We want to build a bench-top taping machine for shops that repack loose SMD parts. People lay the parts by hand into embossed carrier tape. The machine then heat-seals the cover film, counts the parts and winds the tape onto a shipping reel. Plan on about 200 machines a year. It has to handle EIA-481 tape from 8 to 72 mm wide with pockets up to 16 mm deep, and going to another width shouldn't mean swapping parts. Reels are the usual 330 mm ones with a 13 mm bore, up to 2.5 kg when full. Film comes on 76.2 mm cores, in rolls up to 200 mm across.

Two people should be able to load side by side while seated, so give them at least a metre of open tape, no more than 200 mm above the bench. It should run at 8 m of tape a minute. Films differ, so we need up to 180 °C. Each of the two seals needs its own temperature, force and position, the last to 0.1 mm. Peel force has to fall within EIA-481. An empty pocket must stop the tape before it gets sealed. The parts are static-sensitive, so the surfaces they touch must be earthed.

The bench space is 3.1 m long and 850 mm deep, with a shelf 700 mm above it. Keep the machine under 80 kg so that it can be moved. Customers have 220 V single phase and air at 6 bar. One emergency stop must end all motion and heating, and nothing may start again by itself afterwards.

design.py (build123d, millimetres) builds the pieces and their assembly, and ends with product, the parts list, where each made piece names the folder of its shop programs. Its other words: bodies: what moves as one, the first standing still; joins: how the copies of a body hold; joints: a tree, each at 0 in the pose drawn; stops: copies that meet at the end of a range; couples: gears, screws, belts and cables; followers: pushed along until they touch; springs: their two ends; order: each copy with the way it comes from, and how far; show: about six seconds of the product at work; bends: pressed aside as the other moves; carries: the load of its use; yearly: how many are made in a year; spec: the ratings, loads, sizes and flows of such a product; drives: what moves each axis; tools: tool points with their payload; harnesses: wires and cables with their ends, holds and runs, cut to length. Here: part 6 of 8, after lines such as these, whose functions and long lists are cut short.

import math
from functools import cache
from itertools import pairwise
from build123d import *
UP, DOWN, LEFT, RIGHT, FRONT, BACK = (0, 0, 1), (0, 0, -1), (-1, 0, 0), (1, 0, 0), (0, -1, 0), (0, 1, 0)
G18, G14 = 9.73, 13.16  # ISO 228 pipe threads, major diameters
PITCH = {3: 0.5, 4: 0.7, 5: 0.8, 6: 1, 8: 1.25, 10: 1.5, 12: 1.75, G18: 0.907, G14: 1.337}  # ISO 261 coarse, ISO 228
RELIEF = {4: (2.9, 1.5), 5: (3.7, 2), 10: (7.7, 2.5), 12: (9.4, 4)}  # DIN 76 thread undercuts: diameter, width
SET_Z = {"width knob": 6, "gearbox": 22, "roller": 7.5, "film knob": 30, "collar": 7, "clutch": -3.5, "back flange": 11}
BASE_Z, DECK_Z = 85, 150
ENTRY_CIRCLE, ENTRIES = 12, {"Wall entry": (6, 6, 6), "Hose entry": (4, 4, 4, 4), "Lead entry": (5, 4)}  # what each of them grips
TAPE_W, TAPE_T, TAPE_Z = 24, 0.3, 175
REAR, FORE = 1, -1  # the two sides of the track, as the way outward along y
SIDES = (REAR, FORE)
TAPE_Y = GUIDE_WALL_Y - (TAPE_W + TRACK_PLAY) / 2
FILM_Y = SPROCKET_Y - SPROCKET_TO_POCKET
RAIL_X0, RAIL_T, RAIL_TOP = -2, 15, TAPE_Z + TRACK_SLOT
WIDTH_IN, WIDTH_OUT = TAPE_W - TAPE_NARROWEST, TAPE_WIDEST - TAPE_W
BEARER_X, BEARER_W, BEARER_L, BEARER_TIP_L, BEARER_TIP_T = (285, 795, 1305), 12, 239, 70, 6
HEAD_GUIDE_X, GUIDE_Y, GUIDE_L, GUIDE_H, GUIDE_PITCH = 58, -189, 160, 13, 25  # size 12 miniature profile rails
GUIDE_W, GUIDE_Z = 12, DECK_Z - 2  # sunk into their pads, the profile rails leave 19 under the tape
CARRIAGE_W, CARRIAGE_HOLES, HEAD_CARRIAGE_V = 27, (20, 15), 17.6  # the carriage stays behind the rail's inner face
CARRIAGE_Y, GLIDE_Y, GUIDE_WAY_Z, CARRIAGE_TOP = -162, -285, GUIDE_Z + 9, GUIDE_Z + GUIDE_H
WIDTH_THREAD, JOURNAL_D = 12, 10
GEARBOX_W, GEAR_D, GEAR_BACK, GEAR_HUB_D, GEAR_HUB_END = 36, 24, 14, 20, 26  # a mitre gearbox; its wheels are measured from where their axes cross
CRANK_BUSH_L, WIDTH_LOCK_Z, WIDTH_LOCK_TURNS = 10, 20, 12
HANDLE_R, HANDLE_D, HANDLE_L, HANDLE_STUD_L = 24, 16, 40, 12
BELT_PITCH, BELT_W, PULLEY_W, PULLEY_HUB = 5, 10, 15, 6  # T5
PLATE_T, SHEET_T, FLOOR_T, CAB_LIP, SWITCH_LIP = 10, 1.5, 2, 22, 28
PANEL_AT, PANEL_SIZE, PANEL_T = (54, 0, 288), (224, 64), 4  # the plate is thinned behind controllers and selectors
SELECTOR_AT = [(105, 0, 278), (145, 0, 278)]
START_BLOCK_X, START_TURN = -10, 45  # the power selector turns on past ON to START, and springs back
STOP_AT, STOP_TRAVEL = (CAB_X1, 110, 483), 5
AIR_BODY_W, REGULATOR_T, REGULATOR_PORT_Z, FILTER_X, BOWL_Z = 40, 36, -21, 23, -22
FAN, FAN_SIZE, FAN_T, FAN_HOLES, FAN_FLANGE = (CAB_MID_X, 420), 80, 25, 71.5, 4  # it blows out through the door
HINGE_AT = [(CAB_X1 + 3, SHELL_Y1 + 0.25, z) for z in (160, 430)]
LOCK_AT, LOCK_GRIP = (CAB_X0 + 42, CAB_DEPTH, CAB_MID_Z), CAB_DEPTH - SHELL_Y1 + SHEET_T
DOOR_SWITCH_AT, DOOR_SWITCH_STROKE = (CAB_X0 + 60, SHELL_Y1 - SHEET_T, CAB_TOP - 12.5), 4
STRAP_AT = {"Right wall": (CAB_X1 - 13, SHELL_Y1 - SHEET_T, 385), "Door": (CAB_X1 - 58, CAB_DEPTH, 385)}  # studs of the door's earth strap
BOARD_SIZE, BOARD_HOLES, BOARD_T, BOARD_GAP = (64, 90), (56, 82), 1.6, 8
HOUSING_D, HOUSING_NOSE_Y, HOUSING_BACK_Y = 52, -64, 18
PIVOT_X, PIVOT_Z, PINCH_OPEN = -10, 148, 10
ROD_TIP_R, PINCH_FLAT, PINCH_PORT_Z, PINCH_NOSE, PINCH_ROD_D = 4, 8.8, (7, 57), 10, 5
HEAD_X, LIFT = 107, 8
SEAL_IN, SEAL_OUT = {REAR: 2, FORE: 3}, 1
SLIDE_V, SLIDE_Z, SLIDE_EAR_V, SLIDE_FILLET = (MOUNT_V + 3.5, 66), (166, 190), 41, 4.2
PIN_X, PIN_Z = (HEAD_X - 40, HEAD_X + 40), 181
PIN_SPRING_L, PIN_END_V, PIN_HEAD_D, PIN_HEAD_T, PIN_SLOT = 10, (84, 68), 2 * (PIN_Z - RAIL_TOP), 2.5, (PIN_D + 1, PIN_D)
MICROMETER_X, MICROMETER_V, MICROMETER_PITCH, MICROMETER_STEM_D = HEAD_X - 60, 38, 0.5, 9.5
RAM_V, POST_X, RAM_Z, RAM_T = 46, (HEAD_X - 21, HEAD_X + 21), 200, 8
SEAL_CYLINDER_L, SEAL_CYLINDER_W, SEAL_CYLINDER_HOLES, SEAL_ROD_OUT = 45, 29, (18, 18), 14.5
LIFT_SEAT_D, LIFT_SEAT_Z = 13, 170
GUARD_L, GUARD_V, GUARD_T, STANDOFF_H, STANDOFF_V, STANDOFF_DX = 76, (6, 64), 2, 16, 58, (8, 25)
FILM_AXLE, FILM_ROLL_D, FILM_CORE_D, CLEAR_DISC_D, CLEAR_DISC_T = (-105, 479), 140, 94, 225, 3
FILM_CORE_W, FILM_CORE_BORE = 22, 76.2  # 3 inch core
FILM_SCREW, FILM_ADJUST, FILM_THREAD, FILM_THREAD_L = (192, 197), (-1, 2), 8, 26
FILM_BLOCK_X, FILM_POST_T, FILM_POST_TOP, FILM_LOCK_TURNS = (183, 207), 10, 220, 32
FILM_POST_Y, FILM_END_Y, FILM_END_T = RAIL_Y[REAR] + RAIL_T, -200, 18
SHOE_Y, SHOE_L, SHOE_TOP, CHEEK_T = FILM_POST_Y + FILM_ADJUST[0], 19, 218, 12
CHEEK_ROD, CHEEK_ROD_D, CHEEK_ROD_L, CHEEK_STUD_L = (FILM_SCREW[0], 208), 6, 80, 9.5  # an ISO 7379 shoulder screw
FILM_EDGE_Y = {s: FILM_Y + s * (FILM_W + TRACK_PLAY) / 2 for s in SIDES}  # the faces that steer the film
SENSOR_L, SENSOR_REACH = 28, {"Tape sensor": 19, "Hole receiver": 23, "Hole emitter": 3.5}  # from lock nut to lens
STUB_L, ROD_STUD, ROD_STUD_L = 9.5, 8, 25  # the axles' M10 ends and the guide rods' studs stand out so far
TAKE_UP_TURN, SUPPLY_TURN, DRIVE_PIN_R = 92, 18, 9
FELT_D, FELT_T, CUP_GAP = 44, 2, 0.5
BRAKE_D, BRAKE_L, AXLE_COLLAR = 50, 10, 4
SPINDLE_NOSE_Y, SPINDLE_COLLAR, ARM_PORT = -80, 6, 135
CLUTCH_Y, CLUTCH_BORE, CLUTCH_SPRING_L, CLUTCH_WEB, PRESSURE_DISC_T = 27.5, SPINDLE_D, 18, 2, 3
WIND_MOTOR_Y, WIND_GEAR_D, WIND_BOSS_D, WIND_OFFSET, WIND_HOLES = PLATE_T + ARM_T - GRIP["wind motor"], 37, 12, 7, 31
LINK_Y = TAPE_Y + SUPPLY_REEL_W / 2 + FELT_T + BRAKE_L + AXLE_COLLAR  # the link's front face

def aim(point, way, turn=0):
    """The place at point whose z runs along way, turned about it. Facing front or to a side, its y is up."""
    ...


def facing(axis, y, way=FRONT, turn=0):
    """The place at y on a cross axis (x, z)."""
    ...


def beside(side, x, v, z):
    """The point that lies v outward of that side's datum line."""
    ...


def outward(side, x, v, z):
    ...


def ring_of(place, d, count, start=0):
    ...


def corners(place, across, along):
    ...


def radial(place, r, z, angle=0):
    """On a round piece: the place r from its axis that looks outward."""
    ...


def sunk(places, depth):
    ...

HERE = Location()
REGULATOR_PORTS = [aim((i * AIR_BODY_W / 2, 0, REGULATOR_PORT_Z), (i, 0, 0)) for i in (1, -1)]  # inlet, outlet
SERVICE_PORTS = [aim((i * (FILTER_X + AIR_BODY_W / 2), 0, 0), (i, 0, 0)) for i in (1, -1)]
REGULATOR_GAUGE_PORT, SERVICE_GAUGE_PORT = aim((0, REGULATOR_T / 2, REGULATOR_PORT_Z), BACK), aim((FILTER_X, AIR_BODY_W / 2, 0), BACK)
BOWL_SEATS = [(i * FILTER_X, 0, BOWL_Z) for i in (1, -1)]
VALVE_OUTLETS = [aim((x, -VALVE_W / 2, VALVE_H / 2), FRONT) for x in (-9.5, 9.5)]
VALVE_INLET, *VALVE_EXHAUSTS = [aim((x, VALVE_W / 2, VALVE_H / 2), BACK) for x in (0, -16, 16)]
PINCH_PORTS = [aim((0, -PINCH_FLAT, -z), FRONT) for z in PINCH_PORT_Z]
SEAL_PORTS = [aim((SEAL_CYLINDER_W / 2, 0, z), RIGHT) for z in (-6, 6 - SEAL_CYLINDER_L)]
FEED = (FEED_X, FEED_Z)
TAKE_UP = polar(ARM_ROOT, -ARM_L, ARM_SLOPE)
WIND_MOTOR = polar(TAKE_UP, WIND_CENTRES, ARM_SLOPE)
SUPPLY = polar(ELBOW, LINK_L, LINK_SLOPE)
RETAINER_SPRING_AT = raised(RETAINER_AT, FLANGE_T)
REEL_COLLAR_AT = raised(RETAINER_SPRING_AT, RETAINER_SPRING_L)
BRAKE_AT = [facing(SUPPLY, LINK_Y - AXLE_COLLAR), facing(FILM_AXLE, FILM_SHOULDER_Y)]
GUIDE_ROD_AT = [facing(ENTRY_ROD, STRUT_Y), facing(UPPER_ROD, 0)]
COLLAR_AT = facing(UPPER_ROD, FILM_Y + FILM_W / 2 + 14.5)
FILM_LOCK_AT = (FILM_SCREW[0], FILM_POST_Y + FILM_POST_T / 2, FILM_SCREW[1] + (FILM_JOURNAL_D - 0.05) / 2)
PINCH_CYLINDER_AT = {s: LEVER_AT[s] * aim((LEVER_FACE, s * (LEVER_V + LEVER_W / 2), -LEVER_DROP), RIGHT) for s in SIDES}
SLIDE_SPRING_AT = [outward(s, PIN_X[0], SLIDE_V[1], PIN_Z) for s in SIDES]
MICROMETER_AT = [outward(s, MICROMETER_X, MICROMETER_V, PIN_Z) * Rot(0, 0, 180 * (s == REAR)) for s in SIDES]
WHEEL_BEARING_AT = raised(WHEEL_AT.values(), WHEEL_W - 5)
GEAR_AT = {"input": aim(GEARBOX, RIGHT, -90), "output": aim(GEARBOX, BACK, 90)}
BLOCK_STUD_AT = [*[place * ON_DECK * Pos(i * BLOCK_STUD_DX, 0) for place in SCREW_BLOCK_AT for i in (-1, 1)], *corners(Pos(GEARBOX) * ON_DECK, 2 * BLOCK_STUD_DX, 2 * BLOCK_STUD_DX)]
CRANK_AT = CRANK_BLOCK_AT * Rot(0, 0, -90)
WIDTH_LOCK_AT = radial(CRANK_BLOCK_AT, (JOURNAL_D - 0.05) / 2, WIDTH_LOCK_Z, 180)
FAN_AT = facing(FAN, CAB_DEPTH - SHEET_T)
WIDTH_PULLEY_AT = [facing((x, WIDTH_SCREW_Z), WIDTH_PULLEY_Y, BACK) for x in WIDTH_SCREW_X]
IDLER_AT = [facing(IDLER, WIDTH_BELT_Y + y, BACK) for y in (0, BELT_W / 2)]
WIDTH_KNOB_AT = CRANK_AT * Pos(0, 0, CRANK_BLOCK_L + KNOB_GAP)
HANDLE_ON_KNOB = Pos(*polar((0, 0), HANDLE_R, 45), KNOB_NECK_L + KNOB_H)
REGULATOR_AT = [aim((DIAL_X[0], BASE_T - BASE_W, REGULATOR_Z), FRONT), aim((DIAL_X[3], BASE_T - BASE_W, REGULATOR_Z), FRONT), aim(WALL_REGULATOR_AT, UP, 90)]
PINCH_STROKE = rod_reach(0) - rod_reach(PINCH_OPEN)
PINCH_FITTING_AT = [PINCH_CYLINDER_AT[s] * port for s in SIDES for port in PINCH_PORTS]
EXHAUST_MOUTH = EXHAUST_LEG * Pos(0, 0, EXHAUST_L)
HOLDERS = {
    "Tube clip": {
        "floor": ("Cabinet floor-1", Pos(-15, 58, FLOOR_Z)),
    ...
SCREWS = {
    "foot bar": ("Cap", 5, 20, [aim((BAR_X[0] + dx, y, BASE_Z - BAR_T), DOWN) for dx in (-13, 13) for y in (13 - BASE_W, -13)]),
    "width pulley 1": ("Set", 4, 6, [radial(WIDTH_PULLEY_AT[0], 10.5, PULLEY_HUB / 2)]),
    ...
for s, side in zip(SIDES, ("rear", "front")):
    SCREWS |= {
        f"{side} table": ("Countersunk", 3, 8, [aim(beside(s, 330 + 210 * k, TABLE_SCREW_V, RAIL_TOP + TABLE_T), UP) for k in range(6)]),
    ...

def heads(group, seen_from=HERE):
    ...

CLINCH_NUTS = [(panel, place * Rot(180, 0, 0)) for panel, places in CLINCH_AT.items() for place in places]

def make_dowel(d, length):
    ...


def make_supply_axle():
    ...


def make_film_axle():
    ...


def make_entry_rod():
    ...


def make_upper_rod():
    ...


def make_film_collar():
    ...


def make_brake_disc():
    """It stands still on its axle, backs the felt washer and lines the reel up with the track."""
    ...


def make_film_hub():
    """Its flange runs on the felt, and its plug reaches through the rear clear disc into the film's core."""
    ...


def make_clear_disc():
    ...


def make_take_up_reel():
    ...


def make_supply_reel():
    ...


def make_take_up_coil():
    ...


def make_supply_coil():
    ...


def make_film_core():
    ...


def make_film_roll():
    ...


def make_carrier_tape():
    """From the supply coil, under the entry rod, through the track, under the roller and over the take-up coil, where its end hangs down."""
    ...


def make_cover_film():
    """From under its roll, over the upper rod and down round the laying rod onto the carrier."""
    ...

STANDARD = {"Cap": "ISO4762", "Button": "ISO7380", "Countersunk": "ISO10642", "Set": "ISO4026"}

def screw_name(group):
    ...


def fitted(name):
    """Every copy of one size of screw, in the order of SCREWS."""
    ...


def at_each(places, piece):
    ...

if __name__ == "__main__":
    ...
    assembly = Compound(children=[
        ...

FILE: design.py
        facing(SUPPLY, LINK_Y) * make_supply_axle(),  # Supply axle-1
        facing(FILM_AXLE, 0) * make_film_axle(),  # Film axle-1
        GUIDE_ROD_AT[0] * make_entry_rod(),  # Entry rod-1
        GUIDE_ROD_AT[1] * make_upper_rod(),  # Upper rod-1
        *at_each(sunk(GUIDE_ROD_AT, STUB_L), make_dowel(ROD_STUD, ROD_STUD_L)),  # Rod stud
        COLLAR_AT * make_film_collar(),  # Film collar-1
        *at_each(BRAKE_AT, make_brake_disc()),  # Brake disc
        BRAKE_AT[1] * Pos(0, 0, BRAKE_L + FELT_T) * make_film_hub(),  # Film hub-1
        *at_each([facing(FILM_AXLE, FILM_Y + s * FILM_CORE_W / 2, (0, s, 0)) for s in SIDES], make_clear_disc()),  # Clear disc
        facing(TAKE_UP, TAPE_Y, turn=TAKE_UP_TURN) * make_take_up_reel(),  # Take-up reel-1
        facing(SUPPLY, TAPE_Y, turn=SUPPLY_TURN) * make_supply_reel(),  # Supply reel-1
        facing(TAKE_UP, TAPE_Y) * make_take_up_coil(),  # Take-up coil-1
        facing(SUPPLY, TAPE_Y) * make_supply_coil(),  # Supply coil-1
        facing(FILM_AXLE, FILM_Y) * make_film_core(),  # Film core-1
        facing(FILM_AXLE, FILM_Y) * make_film_roll(),  # Film roll-1
        Pos(0, TAPE_Y, TAPE_Z) * make_carrier_tape(),  # Carrier tape-1
        Pos(0, FILM_Y, TAPE_Z) * make_cover_film(),  # Cover film-1
        *fitted("Button screw M3x6"),  # Button screw M3x6
        *fitted("Button screw M4x6"),  # Button screw M4x6
        *fitted("Button screw M4x8"),  # Button screw M4x8
        *fitted("Button screw M4x12"),  # Button screw M4x12
        *fitted("Button screw M4x20"),  # Button screw M4x20
        *fitted("Button screw M5x12"),  # Button screw M5x12
        *fitted("Cap screw M3x8"),  # Cap screw M3x8
        *fitted("Cap screw M3x10"),  # Cap screw M3x10
        *fitted("Cap screw M3x12"),  # Cap screw M3x12
        *fitted("Cap screw M3x16"),  # Cap screw M3x16
        *fitted("Cap screw M3x20"),  # Cap screw M3x20
        *fitted("Cap screw M3x22"),  # Cap screw M3x22
        *fitted("Cap screw M4x10"),  # Cap screw M4x10
        *fitted("Cap screw M4x16"),  # Cap screw M4x16
        *fitted("Cap screw M4x25"),  # Cap screw M4x25
        *fitted("Cap screw M5x16"),  # Cap screw M5x16
        *fitted("Cap screw M5x20"),  # Cap screw M5x20
        *fitted("Cap screw M5x25"),  # Cap screw M5x25
        *fitted("Cap screw M6x12"),  # Cap screw M6x12
        *fitted("Cap screw M6x20"),  # Cap screw M6x20
        *fitted("Cap screw M8x20"),  # Cap screw M8x20
        *fitted("Countersunk screw M3x8"),  # Countersunk screw M3x8
        *fitted("Countersunk screw M4x12"),  # Countersunk screw M4x12
        *fitted("Countersunk screw M4x16"),  # Countersunk screw M4x16
        *fitted("Countersunk screw M4x20"),  # Countersunk screw M4x20
        *fitted("Set screw M3x3"),  # Set screw M3x3
        *fitted("Set screw M3x4"),  # Set screw M3x4
        *fitted("Set screw M3x8"),  # Set screw M3x8
        *fitted("Set screw M4x5"),  # Set screw M4x5
        *fitted("Set screw M4x6"),  # Set screw M4x6
        *fitted("Set screw M4x8"),  # Set screw M4x8
        *fitted("Set screw M5x12"),  # Set screw M5x12
    ])


# ---------------------------------------------------------------- product

def copies(name, *numbers):
    return [f"{name}-{n}" for n in numbers]


def nth(n, *names):
    return [f"{name}-{n}" for name in names]


def screws(*groups):
    """The names of the screws of these groups."""
    names = []
    for group in groups:
        earlier = list(SCREWS)[:list(SCREWS).index(group)]
        first = 1 + sum(len(SCREWS[other][3]) for other in earlier if screw_name(other) == screw_name(group))
        names += copies(screw_name(group), *range(first, first + len(SCREWS[group][3])))
    return names


def holder(name):
    """The copy and the place of a clip or tie mount."""
    return next((f"{kind}-{list(row).index(name) + 1}", row[name][1]) for kind, row in HOLDERS.items() if name in row)


def point(place, z=0):
    return [round(c, 3) for c in (place * Pos(0, 0, z)).position]


def way_of(place):
    return [round(c, 6) for c in place.z_axis.direction]


def made(material, finish, *names, **more):
    return {name: {"folder": name.lower().replace(" ", "_").replace("-", "_"), "material": material, "finish": finish, **more} for name in names}


def bought(name, material, finish, grams, *threads, **more):
    return {"bought": name, "material": material, "finish": finish, "grams": grams, **({"threads": list(threads)} if threads else {}), **more}


def male(d, z0, z1, pitch=0):
    return {"male": True, "d": d, "pitch": pitch or PITCH[d], "from": [0, 0, z0], "to": [0, 0, z1]}


def female(d, depth, *mouths, pitch=0):
    return [{"male": False, "d": d, "pitch": pitch or PITCH[d], "from": point(mouth), "to": point(mouth, -depth)} for mouth in mouths]


ALU, STEEL, SHEET, FREE_STAINLESS, BRASS, ACETAL = "aluminium 6061-T6", "mild steel S235", "steel DC01", "stainless steel 303", "brass C360", "acetal (POM)"
PAINT, BLACK, GREY, REEL_BLUE = "#c4c8c6 paint", "black plastic", "light grey plastic", "#46568f plastic"
GUIDE = "profile rail and carriage miniature 12, standard, 160 long, 2.84 kN"
MITRE_GEARBOX = "mitre gearbox 1:1, flanged case 36, hollow shafts 10 on ball bearings, greased for life, 3 N m"
HANDLE = "revolving handle 16 x 40, M6 stud"
HINGE = "cabinet hinge 50 x 33, four holes 4.5, steel"
LOCK = "quarter-turn key lock M16 x 20"
DOOR_SWITCH = "door interlock switch, panel plunger M12, shrouded terminals, 15 A 250 V"
TOUCH_PANEL = "touch panel 7 inch, cut-out 200 x 138, 24 V 6 W"
CONTROLLER = "temperature controller 48 x 48, type K input, 12 V pulse output, alarm relay, 220 V 5 W"
SELECTOR = "selector switch head 22 mm, metal bezel, 2 detented positions"
POWER_SELECTOR = "selector switch 22 mm, metal bezel, OFF - ON - START, detented, spring return from START, 2 NO 10 A 250 V"
STOP_BUTTON = "emergency stop button 22 mm, red mushroom 40 on a yellow collar, latching, twist release, 1 NC 10 A 250 V"
CABINET_FAN = "axial fan 80 x 80 x 25 with brushless motor, 24 V 2.4 W, 64 m3/h"
STAR_KNOB = "star knob 25, M5 x 25 stud"
PEDAL_SOCKET = "circular panel socket GX12, 2 pins"
SERVICE_UNIT = "air filter-regulator and lubricator G1/4 with wall bracket, 0.5 to 8.5 bar"
REGULATOR = "air pressure regulator G1/4 with back-flow check, panel mounting, locking knob, 0.5 to 8.5 bar"
GAUGE = "pressure gauge 40 mm, back entry G1/8, 0 to 10 bar"
FEED_MOTOR = "stepper motor NEMA 34, 98 long, 6.8 N m, 4.2 A"
WIND_GEAR_MOTOR = "DC spur gear motor 37 mm with offset shaft, suppressed by chokes and capacitors, 24 V 8 W, 60 rpm, 0.5 N m"
PINCH_CYLINDER = "round air cylinder 16 x 10, nose M10 x 1, round rod end cap, 121 N at 6 bar"
SEAL_CYLINDER = "compact double-acting air cylinder, bore 16, stroke 10, rod tapped M4"
MICROMETER = "micrometer head 0 to 13 mm, pitch 0.5, stem 9.5"
FILM_ROLL = "roll of heat-seal cover film 21.3 on a 76.2 core"

PIECES = {
    **made(STEEL, PAINT, "Base", "Left end plate", "Right end plate", "Base rib", "Guide pad", "Left foot bar", "Right foot bar"),
    **made(SHEET, PAINT, "Left wall", "Right wall", "Roof", "Cabinet floor", "Door", "Belt guard"),
    **made("galvanised steel DX51D", "zinc steel", "Chassis", "Regulator bracket", "Idler hanger"),
    **made("stainless steel 304", "polished stainless steel", "Rear table", "Front table"),
    **made(ALU, "aluminium", "Screw block", "Width knob", "Rear rail", "Front rail", "Rear bearer", "Front bearer", "Air manifold", "Feed housing", "Roller core",
           "Motor pillar", "Rear pinch leg", "Front pinch leg", "Rear pinch lever", "Front pinch lever", "Head mount", "Rear head slide", "Front head slide", "Seal ram",
           "Film post", "Film end block", "Film knob", "Sensor bracket", "Take-up arm", "Take-up housing", "Arm block", "Front plate", "Supply strut", "Supply link",
           "Entry rod", "Upper rod", "Film collar"),
    **made(FREE_STAINLESS, "stainless steel", "Long slide pin", "Short slide pin", "Pinch wheel", "Pull rod", "Clutch hub"),
    **made("stainless steel 420", "stainless steel", "Supply axle", "Film axle", "Take-up spindle", "Film screw", "Laying rod", "Drive pin"),
    **made("stainless steel 304", "stainless steel", "Pressure disc"),
    **made("steel C45", "blackened steel", "Width screw", "Feed shaft"),
    **made("tool steel O1", "ground steel", "Anvil", "Sealing blade", "Ram post"),
    **made("phosphor bronze", "bronze", "Width nut"),
    **made(BRASS, "brass", "Heater block", "Spring nut", "Clutch cup"),
    **made(ACETAL, "white plastic", "Table glide", "Reel retainer", "Film retainer", "Reel collar", "Back flange", "Brake disc", "Film hub", "Film shoe", "Film cheek"),
    **made("G10 laminate", "#b4d4c8 plastic", "Heat guard"),
    **made("PEEK", "#b8a888 plastic", "Heat barrier"),
    **made("acrylic", "clear", "Clear disc"),
    **made("PC", BLACK, "Slot cover"),
    **made("rubber PU", "#d8d010 plastic", "Roller tyre"),
    **made("felt", "felt", "Friction felt"),
    **made("spring steel", "spring steel", "Slide spring", "Lift spring", "Clutch spring"),
    **made("stainless steel 304", "stainless steel", "Retainer spring"),
    **made("FR4", "green plastic", "Interface board"),
    **made("stainless steel 304", "polished stainless steel", "Guide strip"),
    **made("steel C45", "blackened steel", "Crank shaft"),
    **made(ALU, "aluminium", "Crank block"),
    **{screw_name(group): {"bought": f"{STANDARD[kind]} M{m}x{length}", "finish": "nickel"} for group, (kind, m, length, _) in SCREWS.items()},
    **{f"{where} bearing {ring} ring": {"bought": f"BEARING {size}"} for where, size in (("Feed", 6002), ("Take-up", 6001), ("Wheel", 625), ("Idler", 625)) for ring in ("inner", "outer")},
    "Foot nut": {"bought": "ISO4032 M10"},
    "Foot bar nut": {"bought": "ISO7040 M5"},
    "Sensor nut": {"bought": "ISO4035 M5x0.5"},
    "Clutch nut": {"bought": "ISO7040 M10"},
    "Fan nut": {"bought": "ISO10511 M4"},
    "Clinch nut": {"bought": "CLINCH M4"},
    "Valve clinch nut": {"bought": "CLINCH M3"},
    "Board clinch nut": {"bought": "CLINCH M3"},
    "Inlet clinch nut": {"bought": "CLINCH M3"},
    "Earth stud": {"bought": "STUD M4x10"},
    "Earth nut": {"bought": "ISO4032 M4"},
    "Block stud": {"bought": "STUD M4x16", "finish": PAINT},
    "Block washer": {"bought": "ISO7089 M4"},
    "Block nut": {"bought": "ISO4032 M4"},
    "Idler nut": {"bought": "ISO4032 M5"},
    "Idler shim": bought("shim washer 5 x 8 x 1", "steel", "steel", 0.2),
    "Door switch": bought(DOOR_SWITCH, "bakelite", BLACK, 42, male(12, 0, 13, 1)),
    "Door switch plunger": bought(DOOR_SWITCH, "stainless steel", "stainless steel", 7),
    "Door switch nut": bought("panel nut M12 x 1", "brass", "nickel", 1.7, *female(12, 2.5, Pos(0, 0, 2.5), pitch=1)),
    "Chassis standoff": {"bought": "STANDOFF M4x10"},
    "Pivot pin": {"bought": "ISO2338 5x18"},
    "Blade pin": {"bought": "ISO2338 3x8"},
    "Clamp stud": {"bought": "STUD M4x12", "finish": PAINT},
    "Clamp nut": {"bought": "ISO10511 M4"},
    "Jam nut": {"bought": "ISO4035 M12"},
    "Rail stud": {"bought": "STUD M4x10", "finish": PAINT},
    "Rail nut": {"bought": "ISO4032 M4"},
    "Drag plunger": bought("ball plunger M4 x 9, acetal ball, 10 N", "stainless steel", "stainless steel", 0.5, male(4, 0.5, 9.5)),
    "Slide bush": bought("PTFE-lined dry bush ISO 3547 8 x 10 x 10", "bronze", "bronze", 2),
    "Clutch bush": bought("PTFE-lined dry bush ISO 3547 12 x 14 x 15", "bronze", "bronze", 4.5),
    "Lead clip": bought("stainless P clip for a 5 mm cable, silicone lined, 9 wide, for M4", "stainless steel", "stainless steel", 2),
    "Lead clamp": bought("stainless P clip for a 5 mm cable, silicone lined, 9 wide, short tab for M4", "stainless steel", "stainless steel", 1.7),
    "Crank bush": bought("PTFE-lined dry bush ISO 3547 10 x 12 x 10", "bronze", "bronze", 2.5),
    "Gearbox case": bought(MITRE_GEARBOX, "aluminium", "aluminium", 130),
    **{f"Gearbox {end}": bought(MITRE_GEARBOX, "steel", "steel", 38, *female(4, 5, radial(HERE, GEAR_HUB_D / 2, SET_Z["gearbox"]))) for end in GEAR_AT},
    "Width lock screw": bought("knurled thumb screw DIN 464 M5 x 16, brass", "brass", "brass", 17, male(5, 0, 16)),
    "Handle pin": bought(HANDLE, "steel", "zinc steel", 16, male(6, 0, -HANDLE_STUD_L)),
    "Handle grip": bought(HANDLE, "nylon", BLACK, 5),
    "Width rule": bought("self-adhesive stainless rule 0 to 80 mm, 13 x 0.5", "stainless steel", "stainless steel", 4),
    "Rod stud": bought("stud DIN 976 M8 x 25, class 8.8", "steel", "zinc steel", 8, male(ROD_STUD, 0, ROD_STUD_L)),
    "Heater lock washer": bought("serrated lock washer DIN 6798 A 3.2, stainless", "stainless steel", "stainless steel", 0.06),
    **{f"{where} lock washer": bought("serrated lock washer DIN 6798 A 4.3", "spring steel", "zinc steel", 0.13) for where in ("Earth", "Hinge")},
    "Feed circlip": bought("external circlip DIN 471 15 x 1", "spring steel", "blackened steel", 0.7, flexible=True),
    "Levelling foot": bought("levelling foot M10 x 85, base 48, chromed steel", "steel", "chrome", 160, male(10, 20, BASE_Z + 12)),
    "Grease nipple": bought("grease nipple M6, DIN 71412 A, straight", "steel", "zinc steel", 3.1, male(6, 0, -5.5)),
    "Screw bush": bought("sintered bronze flanged bush 10 x 16 x 16", "bronze", "bronze", 17),
    "Width pulley": bought("timing pulley T5, 20 teeth, 10 mm belt, bore 10", "aluminium", "aluminium", 34, *female(4, 6.5, radial(HERE, 11.5, PULLEY_HUB / 2))),
    "Width belt": bought("timing belt 10 T5 / 2150, welded endless, steel cord", "rubber PU", "black rubber", 52),
    "Clutch pulley": bought("timing pulley T5, 30 teeth, 10 mm belt, plain bore 14 H7", "aluminium", "aluminium", 63),
    "Wind pulley": bought("timing pulley T5, 16 teeth, 10 mm belt, bore 6", "aluminium", "aluminium", 20, *female(3, 5, radial(HERE, 8, PULLEY_HUB / 2))),
    "Wind belt": bought("timing belt 10 T5 / 255, steel cord", "rubber PU", "black rubber", 6),
    "Guide rail": bought(GUIDE, "bearing steel", "ground steel", 104),
    "Guide carriage": bought(GUIDE, "bearing steel", "ground steel", 34, *female(3, 3.5, *corners(Pos(0, 0, GUIDE_H), *CARRIAGE_HOLES))),
    "Ball bush": bought("linear ball bush 6 x 12 x 35, long, two ball cages, 323 N", "bearing steel", "ground steel", 16),
    "Star knob": bought(STAR_KNOB, "plastic", BLACK, 5),
    "Star knob stud": bought(STAR_KNOB, "steel", "zinc steel", 5, male(5, 0, 25)),
    "Film lock screw": bought("knurled thumb screw DIN 464 M4 x 25", "steel", "blackened steel", 10, male(4, 0, 25)),
    "Guard standoff": bought("hexagon standoff M3 x 16, male-female, brass", "brass", "brass", 3.5, male(3, 0, -6), *female(3, 6, Pos(0, 0, STANDOFF_H))),
    "Board standoff": bought("hexagon standoff M3 x 8, male-female, brass", "brass", "brass", 1.8, male(3, 0, -6), *female(3, 6, Pos(0, 0, BOARD_GAP))),
    "Hinge frame leaf": bought(HINGE, "steel", "zinc steel", 16),
    "Hinge door leaf": bought(HINGE, "steel", "zinc steel", 11),
    "Lock barrel": bought(LOCK, "zinc alloy", "chrome", 20, male(16, 0, -20, 1)),
    "Lock plug": bought(LOCK, "zinc alloy", "chrome", 12, *female(4, 10, aim((0, 0, -LOCK_GRIP - 1.8), DOWN))),
    "Lock cam": bought("straight lock cam 30, square 6.5", "steel", "zinc steel", 8),
    "Lock nut": bought("panel nut M16 x 1", "steel", "zinc steel", 3, *female(16, 3, Pos(0, 0, 3), pitch=1)),
    "Wall entry": bought("snap-in cable entry for a 25 hole in 1.5 sheet, grips 3 x 6", "rubber", "black rubber", 3),
    "Hose entry": bought("snap-in cable entry for a 25 hole in 3 sheet, grips 4 x 4", "rubber", "black rubber", 4),
    "Lead entry": bought("snap-in cable entry for a 25 hole in 3 sheet, grips 5 and 4", "rubber", "black rubber", 4),
    "Lead bush": bought("silicone cable bush 7, for a 9 hole in 10 plate", "silicone rubber", "white plastic", 0.4),
    "Deck bush": bought("silicone cable bush 7, for a 9 hole in 3 plate", "silicone rubber", "white plastic", 0.2),
    "Sensor bush": bought("silicone cable bush 13, for a 15 hole in 3 plate", "silicone rubber", "white plastic", 0.4),
    "Cheek rod": bought("shoulder screw ISO 7379 6 x 80, M5", "stainless steel", "stainless steel", 22, male(5, -RELIEF[5][1], -CHEEK_STUD_L)),
    "Tube clip": bought("self-adhesive clip for four 4 mm tubes", "nylon", BLACK, 3),
    "Tie mount": bought("self-adhesive cable tie mount 19 x 19", "nylon", "white plastic", 0.7),
    "Touch panel": bought(TOUCH_PANEL, "ABS", BLACK, 740),
    "Touch screen": bought(TOUCH_PANEL, "glass", "#d4fbf4 plastic", 40),
    "Touch panel clamp": bought("panel clamp with jack screw, for a touch panel", "steel", "zinc steel", 5),
    "Temperature controller": bought(CONTROLLER, "ABS", BLACK, 112),
    "Controller display": bought(CONTROLLER, "polycarbonate", "#3c3c40 plastic", 2),
    "Controller clamp": bought("panel clip 48 x 48, for a controller", "acetal (POM)", "white plastic", 6),
    "Selector head": bought(SELECTOR, "zinc alloy", "chrome", 22, male(22, 0, -20, 1)),
    "Power selector head": bought(POWER_SELECTOR, "zinc alloy", "chrome", 22, male(22, 0, -20, 1)),
    "Power selector handle": bought(POWER_SELECTOR, "nylon", BLACK, 5),
    "Power selector contacts": bought(POWER_SELECTOR, "nylon", BLACK, 15, *female(22, 20 - PANEL_T, Pos(0, 0, -PANEL_T), pitch=1)),
    "Start contacts": bought(POWER_SELECTOR, "nylon", BLACK, 9),
    "Selector handle": bought(SELECTOR, "nylon", BLACK, 5),
    "Selector contacts": bought("contact block 1 NO, 10 A 250 V, on a 22 mm collar", "nylon", BLACK, 15, *female(22, 20 - PANEL_T, Pos(0, 0, -PANEL_T), pitch=1)),
    "Stop button body": bought(STOP_BUTTON, "nylon", "yellow plastic", 14, male(22, -0.5, -13, 1.5)),
    "Stop button head": bought(STOP_BUTTON, "nylon", "red plastic", 14),
    "Stop button ring": bought(STOP_BUTTON, "nylon", GREY, 4, *female(22, 6, Pos(0, 0, -SHEET_T), pitch=1.5)),
    "Stop button contacts": bought(STOP_BUTTON, "nylon", GREY, 17),
    "Mains inlet": bought("IEC 60320 C14 inlet, screw flange with holes 40 apart, 10 A 250 V", "nylon", BLACK, 12),
    "Mains plug": bought("IEC 60320 C13 plug, moulded on the mains cord with its strain relief, 10 A 250 V", "PVC", BLACK, 30),
    "Pedal socket": bought(PEDAL_SOCKET, "zinc alloy", "chrome", 6, male(12, 0, -10, 1)),
    "Pedal socket nut": bought("panel nut M12 x 1", "brass", "chrome", 1.5, *female(12, 2.5, Pos(0, 0, 2.5), pitch=1)),
    "Upper DIN rail": bought("DIN rail EN 60715 35 x 7.5, 120 long", "steel", "zinc steel", 42),
    "Lower DIN rail": bought("DIN rail EN 60715 35 x 7.5, 156 long", "steel", "zinc steel", 55),
    "Supply DIN rail": bought("DIN rail EN 60715 35 x 7.5, 100 long", "steel", "zinc steel", 35),
    "PLC": bought("compact PLC, 14 inputs for NPN sensors, 10 PNP outputs with pulse train, 24 V 12 W, DIN rail", "ABS", GREY, 400),
    "Power supply": bought("DIN rail power supply 220 V to 24 V 5 A, 120 W", "aluminium", "aluminium", 432),
    "Breaker": bought("DIN rail circuit breaker, 2 poles, C 4 A", "nylon", "white plastic", 200),
    "Contactor": bought("DIN rail contactor, 3 NO, 25 A, coil 220 V", "nylon", "white plastic", 210),
    "Terminal": bought("DIN rail feed-through terminal block 2.5 mm2, 24 A", "nylon", GREY, 7),
    "Neutral terminal": bought("DIN rail neutral terminal block 2.5 mm2, 24 A", "nylon", "blue plastic", 7),

    "Earth terminal": bought("DIN rail protective earth terminal block 2.5 mm2, bonded to the rail by its foot", "nylon", "#9cbe28 plastic", 9),
    "Fuse terminal": bought("DIN rail terminal block with a 1 A blade fuse, 24 V", "nylon", BLACK, 9),
    "End stop": bought("end clamp for a terminal row, 5 wide", "nylon", GREY, 5),
    "Wire duct": bought("slotted wiring duct 25 x 60, 180 long", "PVC", GREY, 40),
    "Duct cover": bought("snap-on cover for a wiring duct 25 wide, 180 long", "PVC", GREY, 13),
    "Fan frame": bought(CABINET_FAN, "PBT", BLACK, 44),
    "Fan rotor": bought(CABINET_FAN, "PBT", BLACK, 30),
    "Solid state relay": bought("solid state relay 10 A 250 V, control 3 to 32 V", "nylon", BLACK, 103),
    "Stepper driver": bought("stepper driver for a 24 V supply, 5.6 A, step and direction inputs for 5 to 24 V", "aluminium", BLACK, 280),
    "Service unit": bought(SERVICE_UNIT, "aluminium", "black paint", 340, *female(G14, 9, *SERVICE_PORTS), *female(G18, 9, SERVICE_GAUGE_PORT),
                           *female(34, 8, *[aim(at, DOWN) for at in BOWL_SEATS], pitch=1.5), {**male(30, 0, 0, 1.5), "from": [FILTER_X, 0, 16], "to": [FILTER_X, 0, 30]}),
    "Service bowl": bought(SERVICE_UNIT, "polycarbonate", "clear", 14, male(34, 0, 8, 1.5)),
    "Drip dome": bought(SERVICE_UNIT, "polycarbonate", "clear", 4),
    "Regulator": bought(REGULATOR, "aluminium", "black paint", 140, male(30, 0, 12, 1.5), *female(G14, 9, *REGULATOR_PORTS), *female(G18, 9, REGULATOR_GAUGE_PORT)),
    "Regulator knob": bought(REGULATOR, "acetal (POM)", BLACK, 14),
    "Regulator ring": bought("panel ring M30 x 1.5", "acetal (POM)", "#b41e28 plastic", 4, *female(30, 7, Pos(0, 0, 7), pitch=1.5)),
    "Gauge case": bought(GAUGE, "steel", "black paint", 68, male(G18, 0, -8)),
    "Gauge dial": bought(GAUGE, "aluminium", "white paint", 3),
    "Gauge pointer": bought(GAUGE, "aluminium", "black paint", 0.2),
    "Gauge clamp": bought("panel stirrup for a 40 mm gauge", "steel", "zinc steel", 20),
    "Gauge fitting": bought("push-in fitting G1/8 female, 4 mm tube", "brass", "nickel", 14, *female(G18, 8, aim((0, 0, 0), DOWN))),
    "Gauge elbow": bought("push-in swivel elbow G1/8, 4 mm tube", "brass", BLACK, 10, male(G18, 0, -6)),
    "Small fitting": bought("push-in fitting M5, 4 mm tube", "brass", "nickel", 5, male(5, 0, -4)),
    "Regulator fitting": bought("push-in fitting G1/4, 4 mm tube", "brass", "nickel", 14, male(G14, 0, -8)),
    "Supply fitting": bought("push-in fitting G1/4, 6 mm tube", "brass", "nickel", 14, male(G14, 0, -8)),
    "Valve fitting": bought("push-in fitting G1/8, 4 mm tube", "brass", "nickel", 8, male(G18, 0, -6)),
    "Valve inlet fitting": bought("push-in fitting G1/8, 6 mm tube", "brass", "nickel", 9, male(G18, 0, -6)),
    "Valve inlet tee": bought("push-in run tee G1/8, 6 mm tube", "brass", BLACK, 14, male(G18, 0, -6)),
    "Flow control": bought("one-way flow control M5, swivel elbow, 4 mm tube", "brass", "nickel", 8, male(5, 0, -4)),
    "Y piece": bought("push-in Y connector, 4 mm tube", "nylon", "#77746e plastic", 6),
    "Exhaust elbow": bought("banjo elbow G1/8 male to G1/8 female", "brass", "nickel", 22, male(G18, 0, -6), *female(G18, 7.5, EXHAUST_MOUTH)),
    "Exhaust grommet": bought("nitrile rubber snap bush 12, for a 14 hole in 2 sheet", "rubber", "black rubber", 0.4),
    "Silencer": bought("sintered bronze silencer G1/8", "bronze", "bronze", 7, male(G18, 0, -6)),
    "Solenoid valve": bought("5/2 solenoid valve G1/8, spring return, 24 V 2.5 W", "aluminium", "aluminium", 120, *female(G18, 8, *VALVE_OUTLETS, VALVE_INLET, *VALVE_EXHAUSTS)),
    "Feed motor": bought(FEED_MOTOR, "steel", "black paint", 2920),
    "Feed motor shaft": bought(FEED_MOTOR, "steel", "steel", 80),
    "Feed coupling": bought("flexible clamp coupling 34 x 40, bores 14 and 15, 6 N m", "aluminium", "aluminium", 75),
    "Wind motor": bought(WIND_GEAR_MOTOR, "steel", "zinc steel", 163, *female(3, 4, *ring_of(Pos(WIND_OFFSET, 0), WIND_HOLES, 6))),
    "Wind motor shaft": bought(WIND_GEAR_MOTOR, "steel", "steel", 7),
    "Pinch cylinder": bought(PINCH_CYLINDER, "stainless steel", "stainless steel", 58, male(PINCH_NOSE, 0, 7, 1), *female(5, 4.2, *PINCH_PORTS)),
    "Pinch rod": bought(PINCH_CYLINDER, "stainless steel", "stainless steel", 11),  # its end cap is acetal
    "Seal cylinder": bought(SEAL_CYLINDER, "aluminium", "aluminium", 81, *female(4, 8, *corners(HERE, *SEAL_CYLINDER_HOLES)), *female(5, 4.5, *SEAL_PORTS)),
    "Seal rod": bought(SEAL_CYLINDER, "stainless steel", "stainless steel", 14, *female(4, 10, Pos(0, 0, SEAL_ROD_OUT))),
    "Micrometer sleeve": bought(MICROMETER, "steel", "chrome", 18, *female(5, 20, Pos(0, 0, 36), pitch=0.5)),
    "Micrometer spindle": bought(MICROMETER, "steel", "chrome", 30, male(5, 14, 39, 0.5)),
    "Cartridge heater": bought("cartridge heater 6 x 40, 220 V 100 W", "stainless steel", "stainless steel", 7),
    "Thermocouple": bought("screw-in thermocouple type K, M4", "stainless steel", "stainless steel", 1.5, male(4, 0, -6)),
    "Thermal fuse": bought("thermal fuse 257 C, holds 220 C, 10 A 250 V, insulated in a sheath 5 x 18", "stainless steel", "stainless steel", 2),
    **{name: bought(f"{kind}, with lock nut", "stainless steel", "stainless steel", 5, male(5, 0, -SENSOR_REACH[name], 0.5)) for name, kind in (
        ("Tape sensor", "diffuse photoelectric sensor M5, 24 V, NPN"), ("Hole emitter", "through-beam photoelectric sensor M5, emitter, 24 V"),
        ("Hole receiver", "through-beam photoelectric sensor M5, receiver with 0.5 aperture and teach-in, 1 kHz, 24 V, NPN"))},
    "Take-up reel": bought("EIA-481 reel 330 x 24", "polystyrene", REEL_BLUE, 290, prop=True),
    "Supply reel": bought("EIA-481 reel 330 x 32", "polystyrene", REEL_BLUE, 300, prop=True),
    "Take-up coil": bought("sealed carrier tape 24, wound", "polystyrene", BLACK, 450, prop=True),
    "Supply coil": bought("empty carrier tape 24, wound", "polystyrene", BLACK, 35, prop=True),
    "Carrier tape": bought("embossed carrier tape 24, EIA-481", "polystyrene", BLACK, 25, prop=True, flexible=True),
    "Film core": bought(FILM_ROLL, "polystyrene", REEL_BLUE, 25, prop=True),
    "Film roll": bought(FILM_ROLL, "PET", "#c8bf86 plastic", 230, prop=True),
    "Cover film": bought("heat-seal cover film 21.3", "PET", "clear", 2, prop=True, flexible=True),
}

BODIES = {
    "frame": ["Base-1"],
    "front track": [*nth(1, "Front rail", "Guide strip", "Front table", "Front pinch leg"), *copies("Front bearer", 1, 2, 3), *copies("Guide carriage", 1, 2, 3, 4),
                    *copies("Width nut", 1, 2), *copies("Grease nipple", 1, 2), *nth(2, "Pivot pin", "Head mount", "Long slide pin", "Short slide pin", "Slide spring"),
                    *copies("Spring nut", 3, 4), "Earth lock washer-11", *screws("backlash 1", "backlash 2", "guide strip", "rail bond"),
                    *screws("carriages", "head carriage", "front bearers", "width nuts", "front table", "front table bearers", "front leg", "front mount")],
    "left width screw": [*nth(1, "Width screw", "Width pulley"), *copies("Jam nut", 1, 2), *screws("width pulley 1")],
    "right width screw": [*nth(2, "Width screw", "Width pulley"), "Gearbox output-1", *copies("Jam nut", 3, 4), *screws("width pulley 2", "gearbox output")],
    "width crank": [*nth(1, "Crank shaft", "Gearbox input", "Width knob", "Handle pin"), *screws("gearbox input", "width knob")],
    "crank grip": ["Handle grip-1"],
    "width lock": ["Width lock screw-1"],
    "belt idler": copies("Idler bearing outer ring", 1, 2),
    "feed roller": [*nth(1, "Feed shaft", "Feed circlip", "Roller core", "Roller tyre", "Feed coupling", "Feed motor shaft"), *copies("Feed bearing inner ring", 1, 2), *screws("roller")],
    "take-up spindle": [*nth(1, "Take-up spindle", "Back flange", "Drive pin", "Clutch hub", "Pressure disc", "Clutch spring", "Clutch cup", "Clutch nut",
                             "Reel retainer", "Retainer spring", "Reel collar", "Star knob", "Star knob stud", "Drag plunger", "Take-up reel", "Take-up coil"),
                        *copies("Friction felt", 1, 2), *copies("Take-up bearing inner ring", 1, 2), *screws("clutch", "back flange")],
    "clutch pulley": nth(1, "Clutch pulley", "Clutch bush"),
    "wind shaft": [*nth(1, "Wind motor shaft", "Wind pulley"), *screws("wind pulley")],
    "supply reel": [*nth(1, "Supply reel", "Supply coil"), "Reel retainer-2"],
    "film roll": [*nth(1, "Film hub", "Film core", "Film roll", "Film retainer"), *copies("Clear disc", 1, 2)],
    "film screw": [*nth(1, "Film screw", "Film knob"), *screws("film knob")],
    "film shoe": nth(1, "Film shoe", "Cheek rod"),
    "film lock": ["Film lock screw-1"],
    "film cheek": ["Film cheek-1"],
    "cheek lock": screws("film cheek"),
    "door": [*nth(1, "Door", "Lock barrel", "Lock nut"), *copies("Hinge door leaf", 1, 2), *screws("hinge door"), "Earth stud-2", "Earth lock washer-5", "Earth nut-2",
             *[f"Clinch nut-{n}" for n, (panel, _) in enumerate(CLINCH_NUTS, 1) if panel == "Door"], *copies("Hinge lock washer", 5, 6, 7, 8),
             "Fan frame-1", *copies("Fan nut", 1, 2, 3, 4), *screws("fan"), *[holder(f"door {n}")[0] for n in (1, 2)]],
    "fan rotor": ["Fan rotor-1"],
    "lock cam": ["Lock plug-1", "Lock cam-1", *screws("lock cam")],
    "door plunger": ["Door switch plunger-1"],
    "stop button": ["Stop button head-1"],
    "heater selector": ["Selector handle-1"],
    "power selector": ["Power selector handle-1"],
    **{f"regulator knob {n}": [f"Regulator knob-{n}"] for n in (1, 2, 3)},
}


def joint(name, kind, on, moves, place, span=None, **more):
    return {"name": name, "type": kind, "on": on, "moves": moves, "at": point(place), "axis": way_of(place), **({"range": list(span)} if span else {}), **more}


# At a changeover, reel collars, brake discs, film collar, guide strip and pocket sensor are loosened, slid and screwed tight; they have no joints
JOINTS = [
    joint("width", "slide", "frame", "front track", aim((BEARER_X[1], CARRIAGE_Y, GUIDE_Z + GUIDE_H / 2), BACK), (-WIDTH_OUT, WIDTH_IN)),
    joint("width lock", "screw", "frame", "width lock", WIDTH_LOCK_AT, (0, 360 * WIDTH_LOCK_TURNS), pitch=PITCH[5], comes_out=True),
    joint("width knob", "hinge", "frame", "width crank", CRANK_AT * aim((0, 0, CRANK_BUSH_L / 2), DOWN), (-360 * WIDTH_IN / PITCH[WIDTH_THREAD], 360 * WIDTH_OUT / PITCH[WIDTH_THREAD]),
          after={"width lock": 180}, holds_by=["Width lock screw-1", "Crank shaft-1"]),
    joint("crank grip", "hinge", "width crank", "crank grip", WIDTH_KNOB_AT * HANDLE_ON_KNOB * Pos(0, 0, HANDLE_L / 2)),
    joint("right width screw", "hinge", "frame", "right width screw", WIDTH_PULLEY_AT[1]),
    joint("left width screw", "hinge", "frame", "left width screw", WIDTH_PULLEY_AT[0]),
    joint("belt idler", "hinge", "frame", "belt idler", IDLER_AT[1]),
    joint("feed", "hinge", "frame", "feed roller", facing(FEED, HOUSING_NOSE_Y, BACK)),
    joint("take-up", "hinge", "frame", "take-up spindle", facing(TAKE_UP, SPINDLE_NOSE_Y)),
    joint("clutch slip", "hinge", "take-up spindle", "clutch pulley", facing(TAKE_UP, CLUTCH_Y + FELT_T), holds_by=["Friction felt-1", "Clutch pulley-1"]),
    joint("wind motor", "hinge", "frame", "wind shaft", facing(WIND_MOTOR, WIND_MOTOR_Y)),
    joint("supply", "hinge", "frame", "supply reel", facing(SUPPLY, TAPE_Y), holds_by=["Friction felt-3", "Supply reel-1"]),
    joint("film", "hinge", "frame", "film roll", facing(FILM_AXLE, FILM_Y), holds_by=["Friction felt-4", "Film hub-1"]),
    joint("film lock", "screw", "frame", "film lock", Pos(FILM_LOCK_AT), (0, 360 * FILM_LOCK_TURNS), pitch=PITCH[4], comes_out=True),
    joint("film knob", "hinge", "frame", "film screw", facing(FILM_SCREW, FILM_POST_Y), [-360 * end / PITCH[FILM_THREAD] for end in FILM_ADJUST[::-1]],
          after={"film lock": 180}, holds_by=["Film lock screw-1", "Film screw-1"]),
    joint("film position", "slide", "frame", "film shoe", facing(FILM_SCREW, SHOE_Y), FILM_ADJUST),
    joint("film width", "slide", "film shoe", "film cheek", facing(CHEEK_ROD, FILM_EDGE_Y[FORE]), [round(FILM_EDGE_Y[FORE] - SHOE_Y + SHOE_L + u, 2) for u in (0, CHEEK_ROD_L - CHEEK_T)],
          after={"cheek lock": 180}, holds_by=[*screws("film cheek"), "Cheek rod-1"]),
    joint("cheek lock", "screw", "film cheek", "cheek lock", heads("film cheek")[0], (0, 360 * FILM_LOCK_TURNS), pitch=PITCH[4], comes_out=True),
    joint("door", "hinge", "frame", "door", aim(HINGE_AT[0], DOWN), (0, 110), after={"door lock": 90}, holds_by="hand"),
    joint("door lock", "hinge", "door", "lock cam", aim(LOCK_AT, BACK), (0, 90), holds_by=["Lock barrel-1", "Lock plug-1"]),
    joint("fan", "hinge", "door", "fan rotor", FAN_AT * Pos(0, 0, FAN_T / 2)),
    joint("door switch", "slide", "frame", "door plunger", aim(DOOR_SWITCH_AT, BACK), (0, DOOR_SWITCH_STROKE)),
    joint("emergency stop", "slide", "frame", "stop button", aim(STOP_AT, LEFT) * Pos(0, 0, -10), (0, STOP_TRAVEL), holds_by=nth(1, "Stop button body", "Stop button head")),
    joint("heater switch", "hinge", "frame", "heater selector", aim(SELECTOR_AT[0], BACK), (0, 90), holds_by=nth(1, "Selector head", "Selector handle")),
    joint("power switch", "hinge", "frame", "power selector", aim(SELECTOR_AT[1], BACK), (-90, START_TURN), holds_by=nth(1, "Power selector head", "Power selector handle")),
    # A regulator's knob is pulled up to turn, and stops after some turns
    *[joint(f"{what} pressure", "hinge", "frame", f"regulator knob {n}", REGULATOR_AT[n - 1], holds_by=nth(n, "Regulator", "Regulator knob"))
      for n, what in enumerate(("rear seal", "front seal", "pinch"), 1)],
]
STOPS = [{"joint": "width", "at": WIDTH_IN, "between": ["Width nut-2", "Width screw-2"]},
         {"joint": "width", "at": -WIDTH_OUT, "between": ["Width nut-2", "Jam nut-4"]}]
COUPLES = [{"follows": "right width screw", "drive": "width knob", "ratio": 1, "between": ["Gearbox output-1", "Gearbox input-1"], "unit": True},
           {"follows": "left width screw", "drive": "right width screw", "between": copies("Width pulley", 1, 2), "belt": "Width belt-1"},
           *[{"follows": "width", "drive": screw, "ratio": -PITCH[WIDTH_THREAD] / 360, "between": nth(n, "Width nut", "Width screw")} for n, screw in enumerate(("left width screw", "right width screw"), 1)],
           {"follows": "wind motor", "drive": "take-up", "between": ["Wind pulley-1", "Clutch pulley-1"], "belt": "Wind belt-1"},  # on taut tape the clutch slips and the motor runs ahead
           {"follows": "film position", "drive": "film knob", "ratio": -PITCH[FILM_THREAD] / 360, "between": ["Film shoe-1", "Film screw-1"]}]
# The roller feeds 151 mm/s; each wheel pinches 2.5 of the tape's flange with 74 N at 4 bar and 111 N at 6 bar, so that the tyre (95 Shore A) grips with 103 to 155 N.
# An empty reel's hub takes up 171 mm/s.
# A blade presses with 33 N at 3 bar and 78 N at 6 bar, after its lift spring; both then drag 42 and 96 N with the reel brakes, or 1.3 and 2.9 N m at the roller.
DRIVES = [{"joint": "feed", "by": ["Feed motor-1", "Feed motor shaft-1"], "rated": 3.4, "peak": 4.8, "speed": 288, "brake": False},
          {"joint": "fan", "by": ["Fan frame-1", "Fan rotor-1"], "rated": 0.003, "peak": 0.006, "speed": 18000, "brake": False},
          {"joint": "take-up", "by": ["Wind motor-1", "Wind motor shaft-1"], "rated": 0.4, "peak": 0.4, "speed": 192, "brake": False}]  # through the clutch, which slips at 0.4 N m
BLOCK_STUDS = range(1, len(BLOCK_STUD_AT) + 1)
JOINS = [
    *[["Base-1", other, "weld"] for other in ("Left end plate-1", "Right end plate-1", "Base rib-1", "Base rib-2", "Right foot bar-1", *copies("Guide pad", 1, 2, 3, 4))],
    *[[wall, lid, "weld"] for wall in ("Left wall-1", "Right wall-1") for lid in ("Roof-1", "Cabinet floor-1")],
    *[[f"Clinch nut-{n}", f"{panel}-1", "press"] for n, (panel, _) in enumerate(CLINCH_NUTS, 1)],
    *[[f"{what} clinch nut-{n}", panel, "press"] for what, panel in (("Valve", "Cabinet floor-1"), ("Board", "Chassis-1")) for n in (1, 2, 3, 4)],
    *[[f"Earth stud-{n}", f"{panel}-1", "press"] for n, panel in enumerate((*STRAP_AT, "Right wall", "Base"), 1)],
    *[[f"Chassis standoff-{n}", "Right wall-1", "press"] for n in (1, 2, 3, 4)],
    *[[stud, "Base-1", "press"] for stud in copies("Block stud", *BLOCK_STUDS) + copies("Clamp stud", 1, 2)],
    *[[*nth(n, "Screw bush", "Screw block"), "press"] for n in (1, 2, 3)],
    ["Crank bush-1", "Crank block-1", "press"],
    ["Width rule-1", "Base-1", "glue"],
    *[[f"{where} bearing {ring} ring-{n}", f"{where} {seat}-1", "press"] for n in (1, 2)
      for where, ring, seat in (("Feed", "outer", "housing"), ("Feed", "inner", "shaft"), ("Take-up", "outer", "housing"), ("Take-up", "inner", "spindle"))],
    ["Roller tyre-1", "Roller core-1", "glue"],
    ["Feed coupling-1", "Feed shaft-1", "clamp"],
    ["Feed coupling-1", "Feed motor shaft-1", "clamp"],
    ["Feed circlip-1", "Feed shaft-1", "snap"],
    ["Drive pin-1", "Back flange-1", "press"],
    ["Clutch bush-1", "Clutch pulley-1", "press"],
    *[[*nth(n, "Retainer spring", "Reel collar"), "press"] for n in (1, 2, 3)],
    *[[f"Rail stud-{n}", "Left wall-1", "press"] for n in (1, 2)],
    *[[f"Inlet clinch nut-{n}", "Left wall-1", "press"] for n in (1, 2)],
    ["Duct cover-1", "Wire duct-1", "snap"],
    *[[f"{entry}-1", on, "snap"] for entry, on in zip(ENTRIES, ("Left wall-1", "Base-1", "Base-1"))],
    ["Mains plug-1", "Mains inlet-1", "press"],  # it is plugged in by hand, and its contacts hold it
    *[[f"Touch panel clamp-{n}", "Touch panel-1", "clamp"] for n in (1, 2, 3, 4)],
    *[[*nth(n, "Controller clamp", "Temperature controller"), "clamp"] for n in (1, 2)],
    *[[f"End stop-{n}", f"{rail} DIN rail-1", "clamp"] for n, rail in enumerate(("Upper", "Upper", "Lower", "Lower", "Supply", "Supply"), 1)],
    ["Touch screen-1", "Touch panel-1", "glue"],
    ["Slot cover-1", "Left wall-1", "glue"],
    *[[f"{kind}-{n}", on, "glue"] for kind, row in HOLDERS.items() for n, (on, _) in enumerate(row.values(), 1)],
    *[[*nth(n, "Gauge dial", other), "press"] for n in (1, 2, 3, 4) for other in ("Gauge case", "Gauge pointer")],  # the pointer turns on the gauge's movement
    ["Take-up coil-1", "Take-up reel-1", "linked"],
    ["Supply coil-1", "Supply reel-1", "linked"],
    ["Film roll-1", "Film core-1", "linked"],
]
SPRINGS = [{"copy": f"Retainer spring-{n}", "from": [body, point(RETAINER_SPRING_AT[n - 1])], "to": ["frame", point(REEL_COLLAR_AT[n - 1])]}
           for n, body in ((2, "supply reel"), (3, "film roll"))]
FOLLOWERS = [{"joint": "door switch", "between": ["Door switch plunger-1", "Door-1"], "toward": 1}]
for n, s, side, track in ((1, REAR, "rear", "frame"), (2, FORE, "front", "front track")):
    pair, leg, slide = (2 * n - 1, 2 * n), f"{side.title()} pinch leg-1", f"{side.title()} head slide-1"
    BODIES |= {
        f"{side} slide": [slide, *nth(n, "Micrometer sleeve", "Seal cylinder", "Lift spring", "Anvil"), *copies("Ball bush", *pair), *copies("Flow control", *pair),
                          *copies("Slide bush", *pair), *screws(f"{side} cylinder", f"{side} micrometer", f"{side} anvil")],
        f"{side} thimble": [f"Micrometer spindle-{n}"],
        f"{side} ram": [*nth(n, "Seal ram", "Seal rod", "Pull rod", "Heat barrier", "Heater block", "Sealing blade", "Cartridge heater", "Thermocouple", "Heat guard", "Earth lock washer"),
                        *nth(n, "Thermal fuse", "Lead clip", "Blade pin"), *copies("Ram post", *pair), *copies("Guard standoff", *pair), *copies("Heater lock washer", *pair),
                        *screws(*[f"{side} {what}" for what in ("pull", "heater block", "blade", "heater", "fuse", "earth", "lead clip", "guard")])],
        f"{side} lever": [f"{side.title()} pinch lever-1", *nth(n, "Pinch cylinder", "Wheel bearing inner ring"), *copies("Small fitting", *pair), *screws(f"{side} wheel")],
        f"{side} rod": [f"Pinch rod-{n}"],
        f"{side} wheel": nth(n, "Pinch wheel", "Wheel bearing outer ring"),
    }
    JOINTS += [
        joint(f"{side} seal position", "slide", track, f"{side} slide", outward(s, PIN_X[0], SLIDE_V[0], PIN_Z), (-SEAL_IN[s], SEAL_OUT)),
        joint(f"{side} micrometer", "screw", f"{side} slide", f"{side} thimble", MICROMETER_AT[n - 1], [360 * v / MICROMETER_PITCH for v in (-SEAL_OUT, SEAL_IN[s])], pitch=MICROMETER_PITCH),
        joint(f"{side} seal", "slide", f"{side} slide", f"{side} ram", aim(beside(s, HEAD_X, RAM_V, SLIDE_Z[1]), DOWN), (0, LIFT)),
        joint(f"{side} pinch", "hinge", track, f"{side} lever", aim(beside(s, PIVOT_X, RAIL_T / 2, PIVOT_Z), BACK), (0, PINCH_OPEN)),
        joint(f"{side} pinch rod", "slide", f"{side} lever", f"{side} rod", PINCH_CYLINDER_AT[s], (0, PINCH_STROKE)),
        joint(f"{side} wheel", "hinge", f"{side} lever", f"{side} wheel", WHEEL_BEARING_AT[n - 1]),
    ]
    FOLLOWERS += [{"joint": f"{side} seal position", "between": nth(n, "Micrometer spindle", "Head mount"), "toward": -1},
                  {"joint": f"{side} pinch", "between": [f"Pinch rod-{n}", leg], "toward": -1}]
    DRIVES += [{"joint": f"{side} seal", "by": nth(n, "Seal cylinder", "Seal rod"), "rated": 45, "peak": 90, "speed": 60, "brake": False},
               {"joint": f"{side} pinch rod", "by": nth(n, "Pinch cylinder", "Pinch rod"), "rated": 80, "peak": 121, "speed": 50, "brake": False}]
    SPRINGS += [{"copy": f"Lift spring-{n}", "from": [f"{side} slide", beside(s, HEAD_X, RAM_V, LIFT_SEAT_Z)], "to": [f"{side} ram", beside(s, HEAD_X, RAM_V, RAM_Z)]},
                {"copy": f"Slide spring-{n}", "from": [f"{side} slide", point(SLIDE_SPRING_AT[n - 1])], "to": [track, point(SLIDE_SPRING_AT[n - 1], PIN_SPRING_L)]}]
    JOINS += [[f"Pivot pin-{n}", leg, "press"], [*nth(n, "Wheel bearing outer ring", "Pinch wheel"), "press"], [*nth(n, "Blade pin", "Heater block"), "press"],
              *[[*nth(n, pin, "Head mount"), "press"] for pin in ("Long slide pin", "Short slide pin")], *[[f"Slide bush-{k}", slide, "press"] for k in pair],
              *[[f"Ball bush-{k}", slide, "glue"] for k in pair], *[[f"Ram post-{k}", f"Seal ram-{n}", "press"] for k in pair]]


def first(*names):
    return {"put": list(names)}


def put(way, travel, *names, then=()):
    """The way is given from the piece's place outward; then are further moves out of a closed room."""
    way = way_of(way) if isinstance(way, Location) else list(way)
    if then:
        return {"put": list(names), "path": [[travel * c for c in way], *map(list, then)]}
    return {"put": list(names), "from": way, "travel": travel}


def put_each(name, places, travel, start=1):
    return [put(place, travel, f"{name}-{n}") for n, place in enumerate(places, start)]


def screw_in(*groups, then=()):
    """One step for the screws of a group that come from the same side."""
    steps = []
    for group in groups:
        sides = {}
        for name, place in zip(screws(group), heads(group)):
            sides.setdefault(tuple(way_of(place)), []).append(name)
        steps += [put(way, SCREWS[group][2] + 12, *names, then=then) for way, names in sides.items()]
    return steps


def stick_on(owner, travel, then=(), but=""):
    """The clips and tie mounts of one piece."""
    sides = {}
    for copy, place in (holder(name) for row in HOLDERS.values() for name, (on, _) in row.items() if on == owner and name != but):
        sides.setdefault(tuple(way_of(place)), []).append(copy)
    return [put(way, travel, *names, then=then) for way, names in sides.items()]


def aside(name, *steps):
    return {"group": name, "steps": list(steps)}


def bearing(where, n):
    return nth(n, f"{where} bearing outer ring", f"{where} bearing inner ring")


def spindle_steps(name, where, shaft, *more):
    """No press goes through the balls: the front bearing goes on by its inner ring and in by its outer ring, the rear one under a sleeve that bears on both."""
    return [aside(f"{name} shaft", first(shaft), put(BACK, 180, *bearing(where, 2))),
            aside(name, first(f"{where} housing-1"), put(FRONT, 180, f"@{name} shaft"), put(BACK, 90, *bearing(where, 1)), *more)]


def width_screw_steps(n, *front_bearing):
    rear, front = 2 * n - 1, 2 * n
    return [aside(f"rear block {n}", first(f"Screw block-{rear}"), put(FRONT, 20, f"Screw bush-{rear}")),
            aside(f"width screw {n}", first(f"Width screw-{n}"), put(FRONT, 120, f"Width nut-{n}"), *screw_in(f"backlash {n}"),
                  put(FRONT, 40, f"Jam nut-{front}"), put(FRONT, 40, f"Jam nut-{rear}"), *front_bearing, put(BACK, 70, f"@rear block {n}"),
                  put(BACK, 50, f"Width pulley-{n}"), *screw_in(f"width pulley {n}"), put(DOWN, 20, f"Grease nipple-{n}")),
            put(DOWN, 14, f"@width screw {n}", then=[(0, -15, 0), *FROM_BELOW])]


def pinch_steps(n, s, side):
    out = (0, s, 0)
    return [aside(f"{side} wheel", first(f"Pinch wheel-{n}"), put(out, 10, *bearing("Wheel", n))),
            aside(f"{side} lever", first(f"{side.title()} pinch lever-1"), put((0, -s, 0), 15, f"@{side} wheel"), *screw_in(f"{side} wheel"),
                  put(PINCH_CYLINDER_AT[s] * Rot(180, 0, 0), 25, *nth(n, "Pinch cylinder", "Pinch rod")), *put_each("Small fitting", PINCH_FITTING_AT[2 * n - 2:2 * n], 10, 2 * n - 1)),
            aside(f"{side} pinch", first(f"{side.title()} pinch leg-1"), put(LEFT, 30, f"@{side} lever"), put(out, 25, f"Pivot pin-{n}")),
            put(LEFT, 50, f"@{side} pinch"), *screw_in(f"{side} leg")]
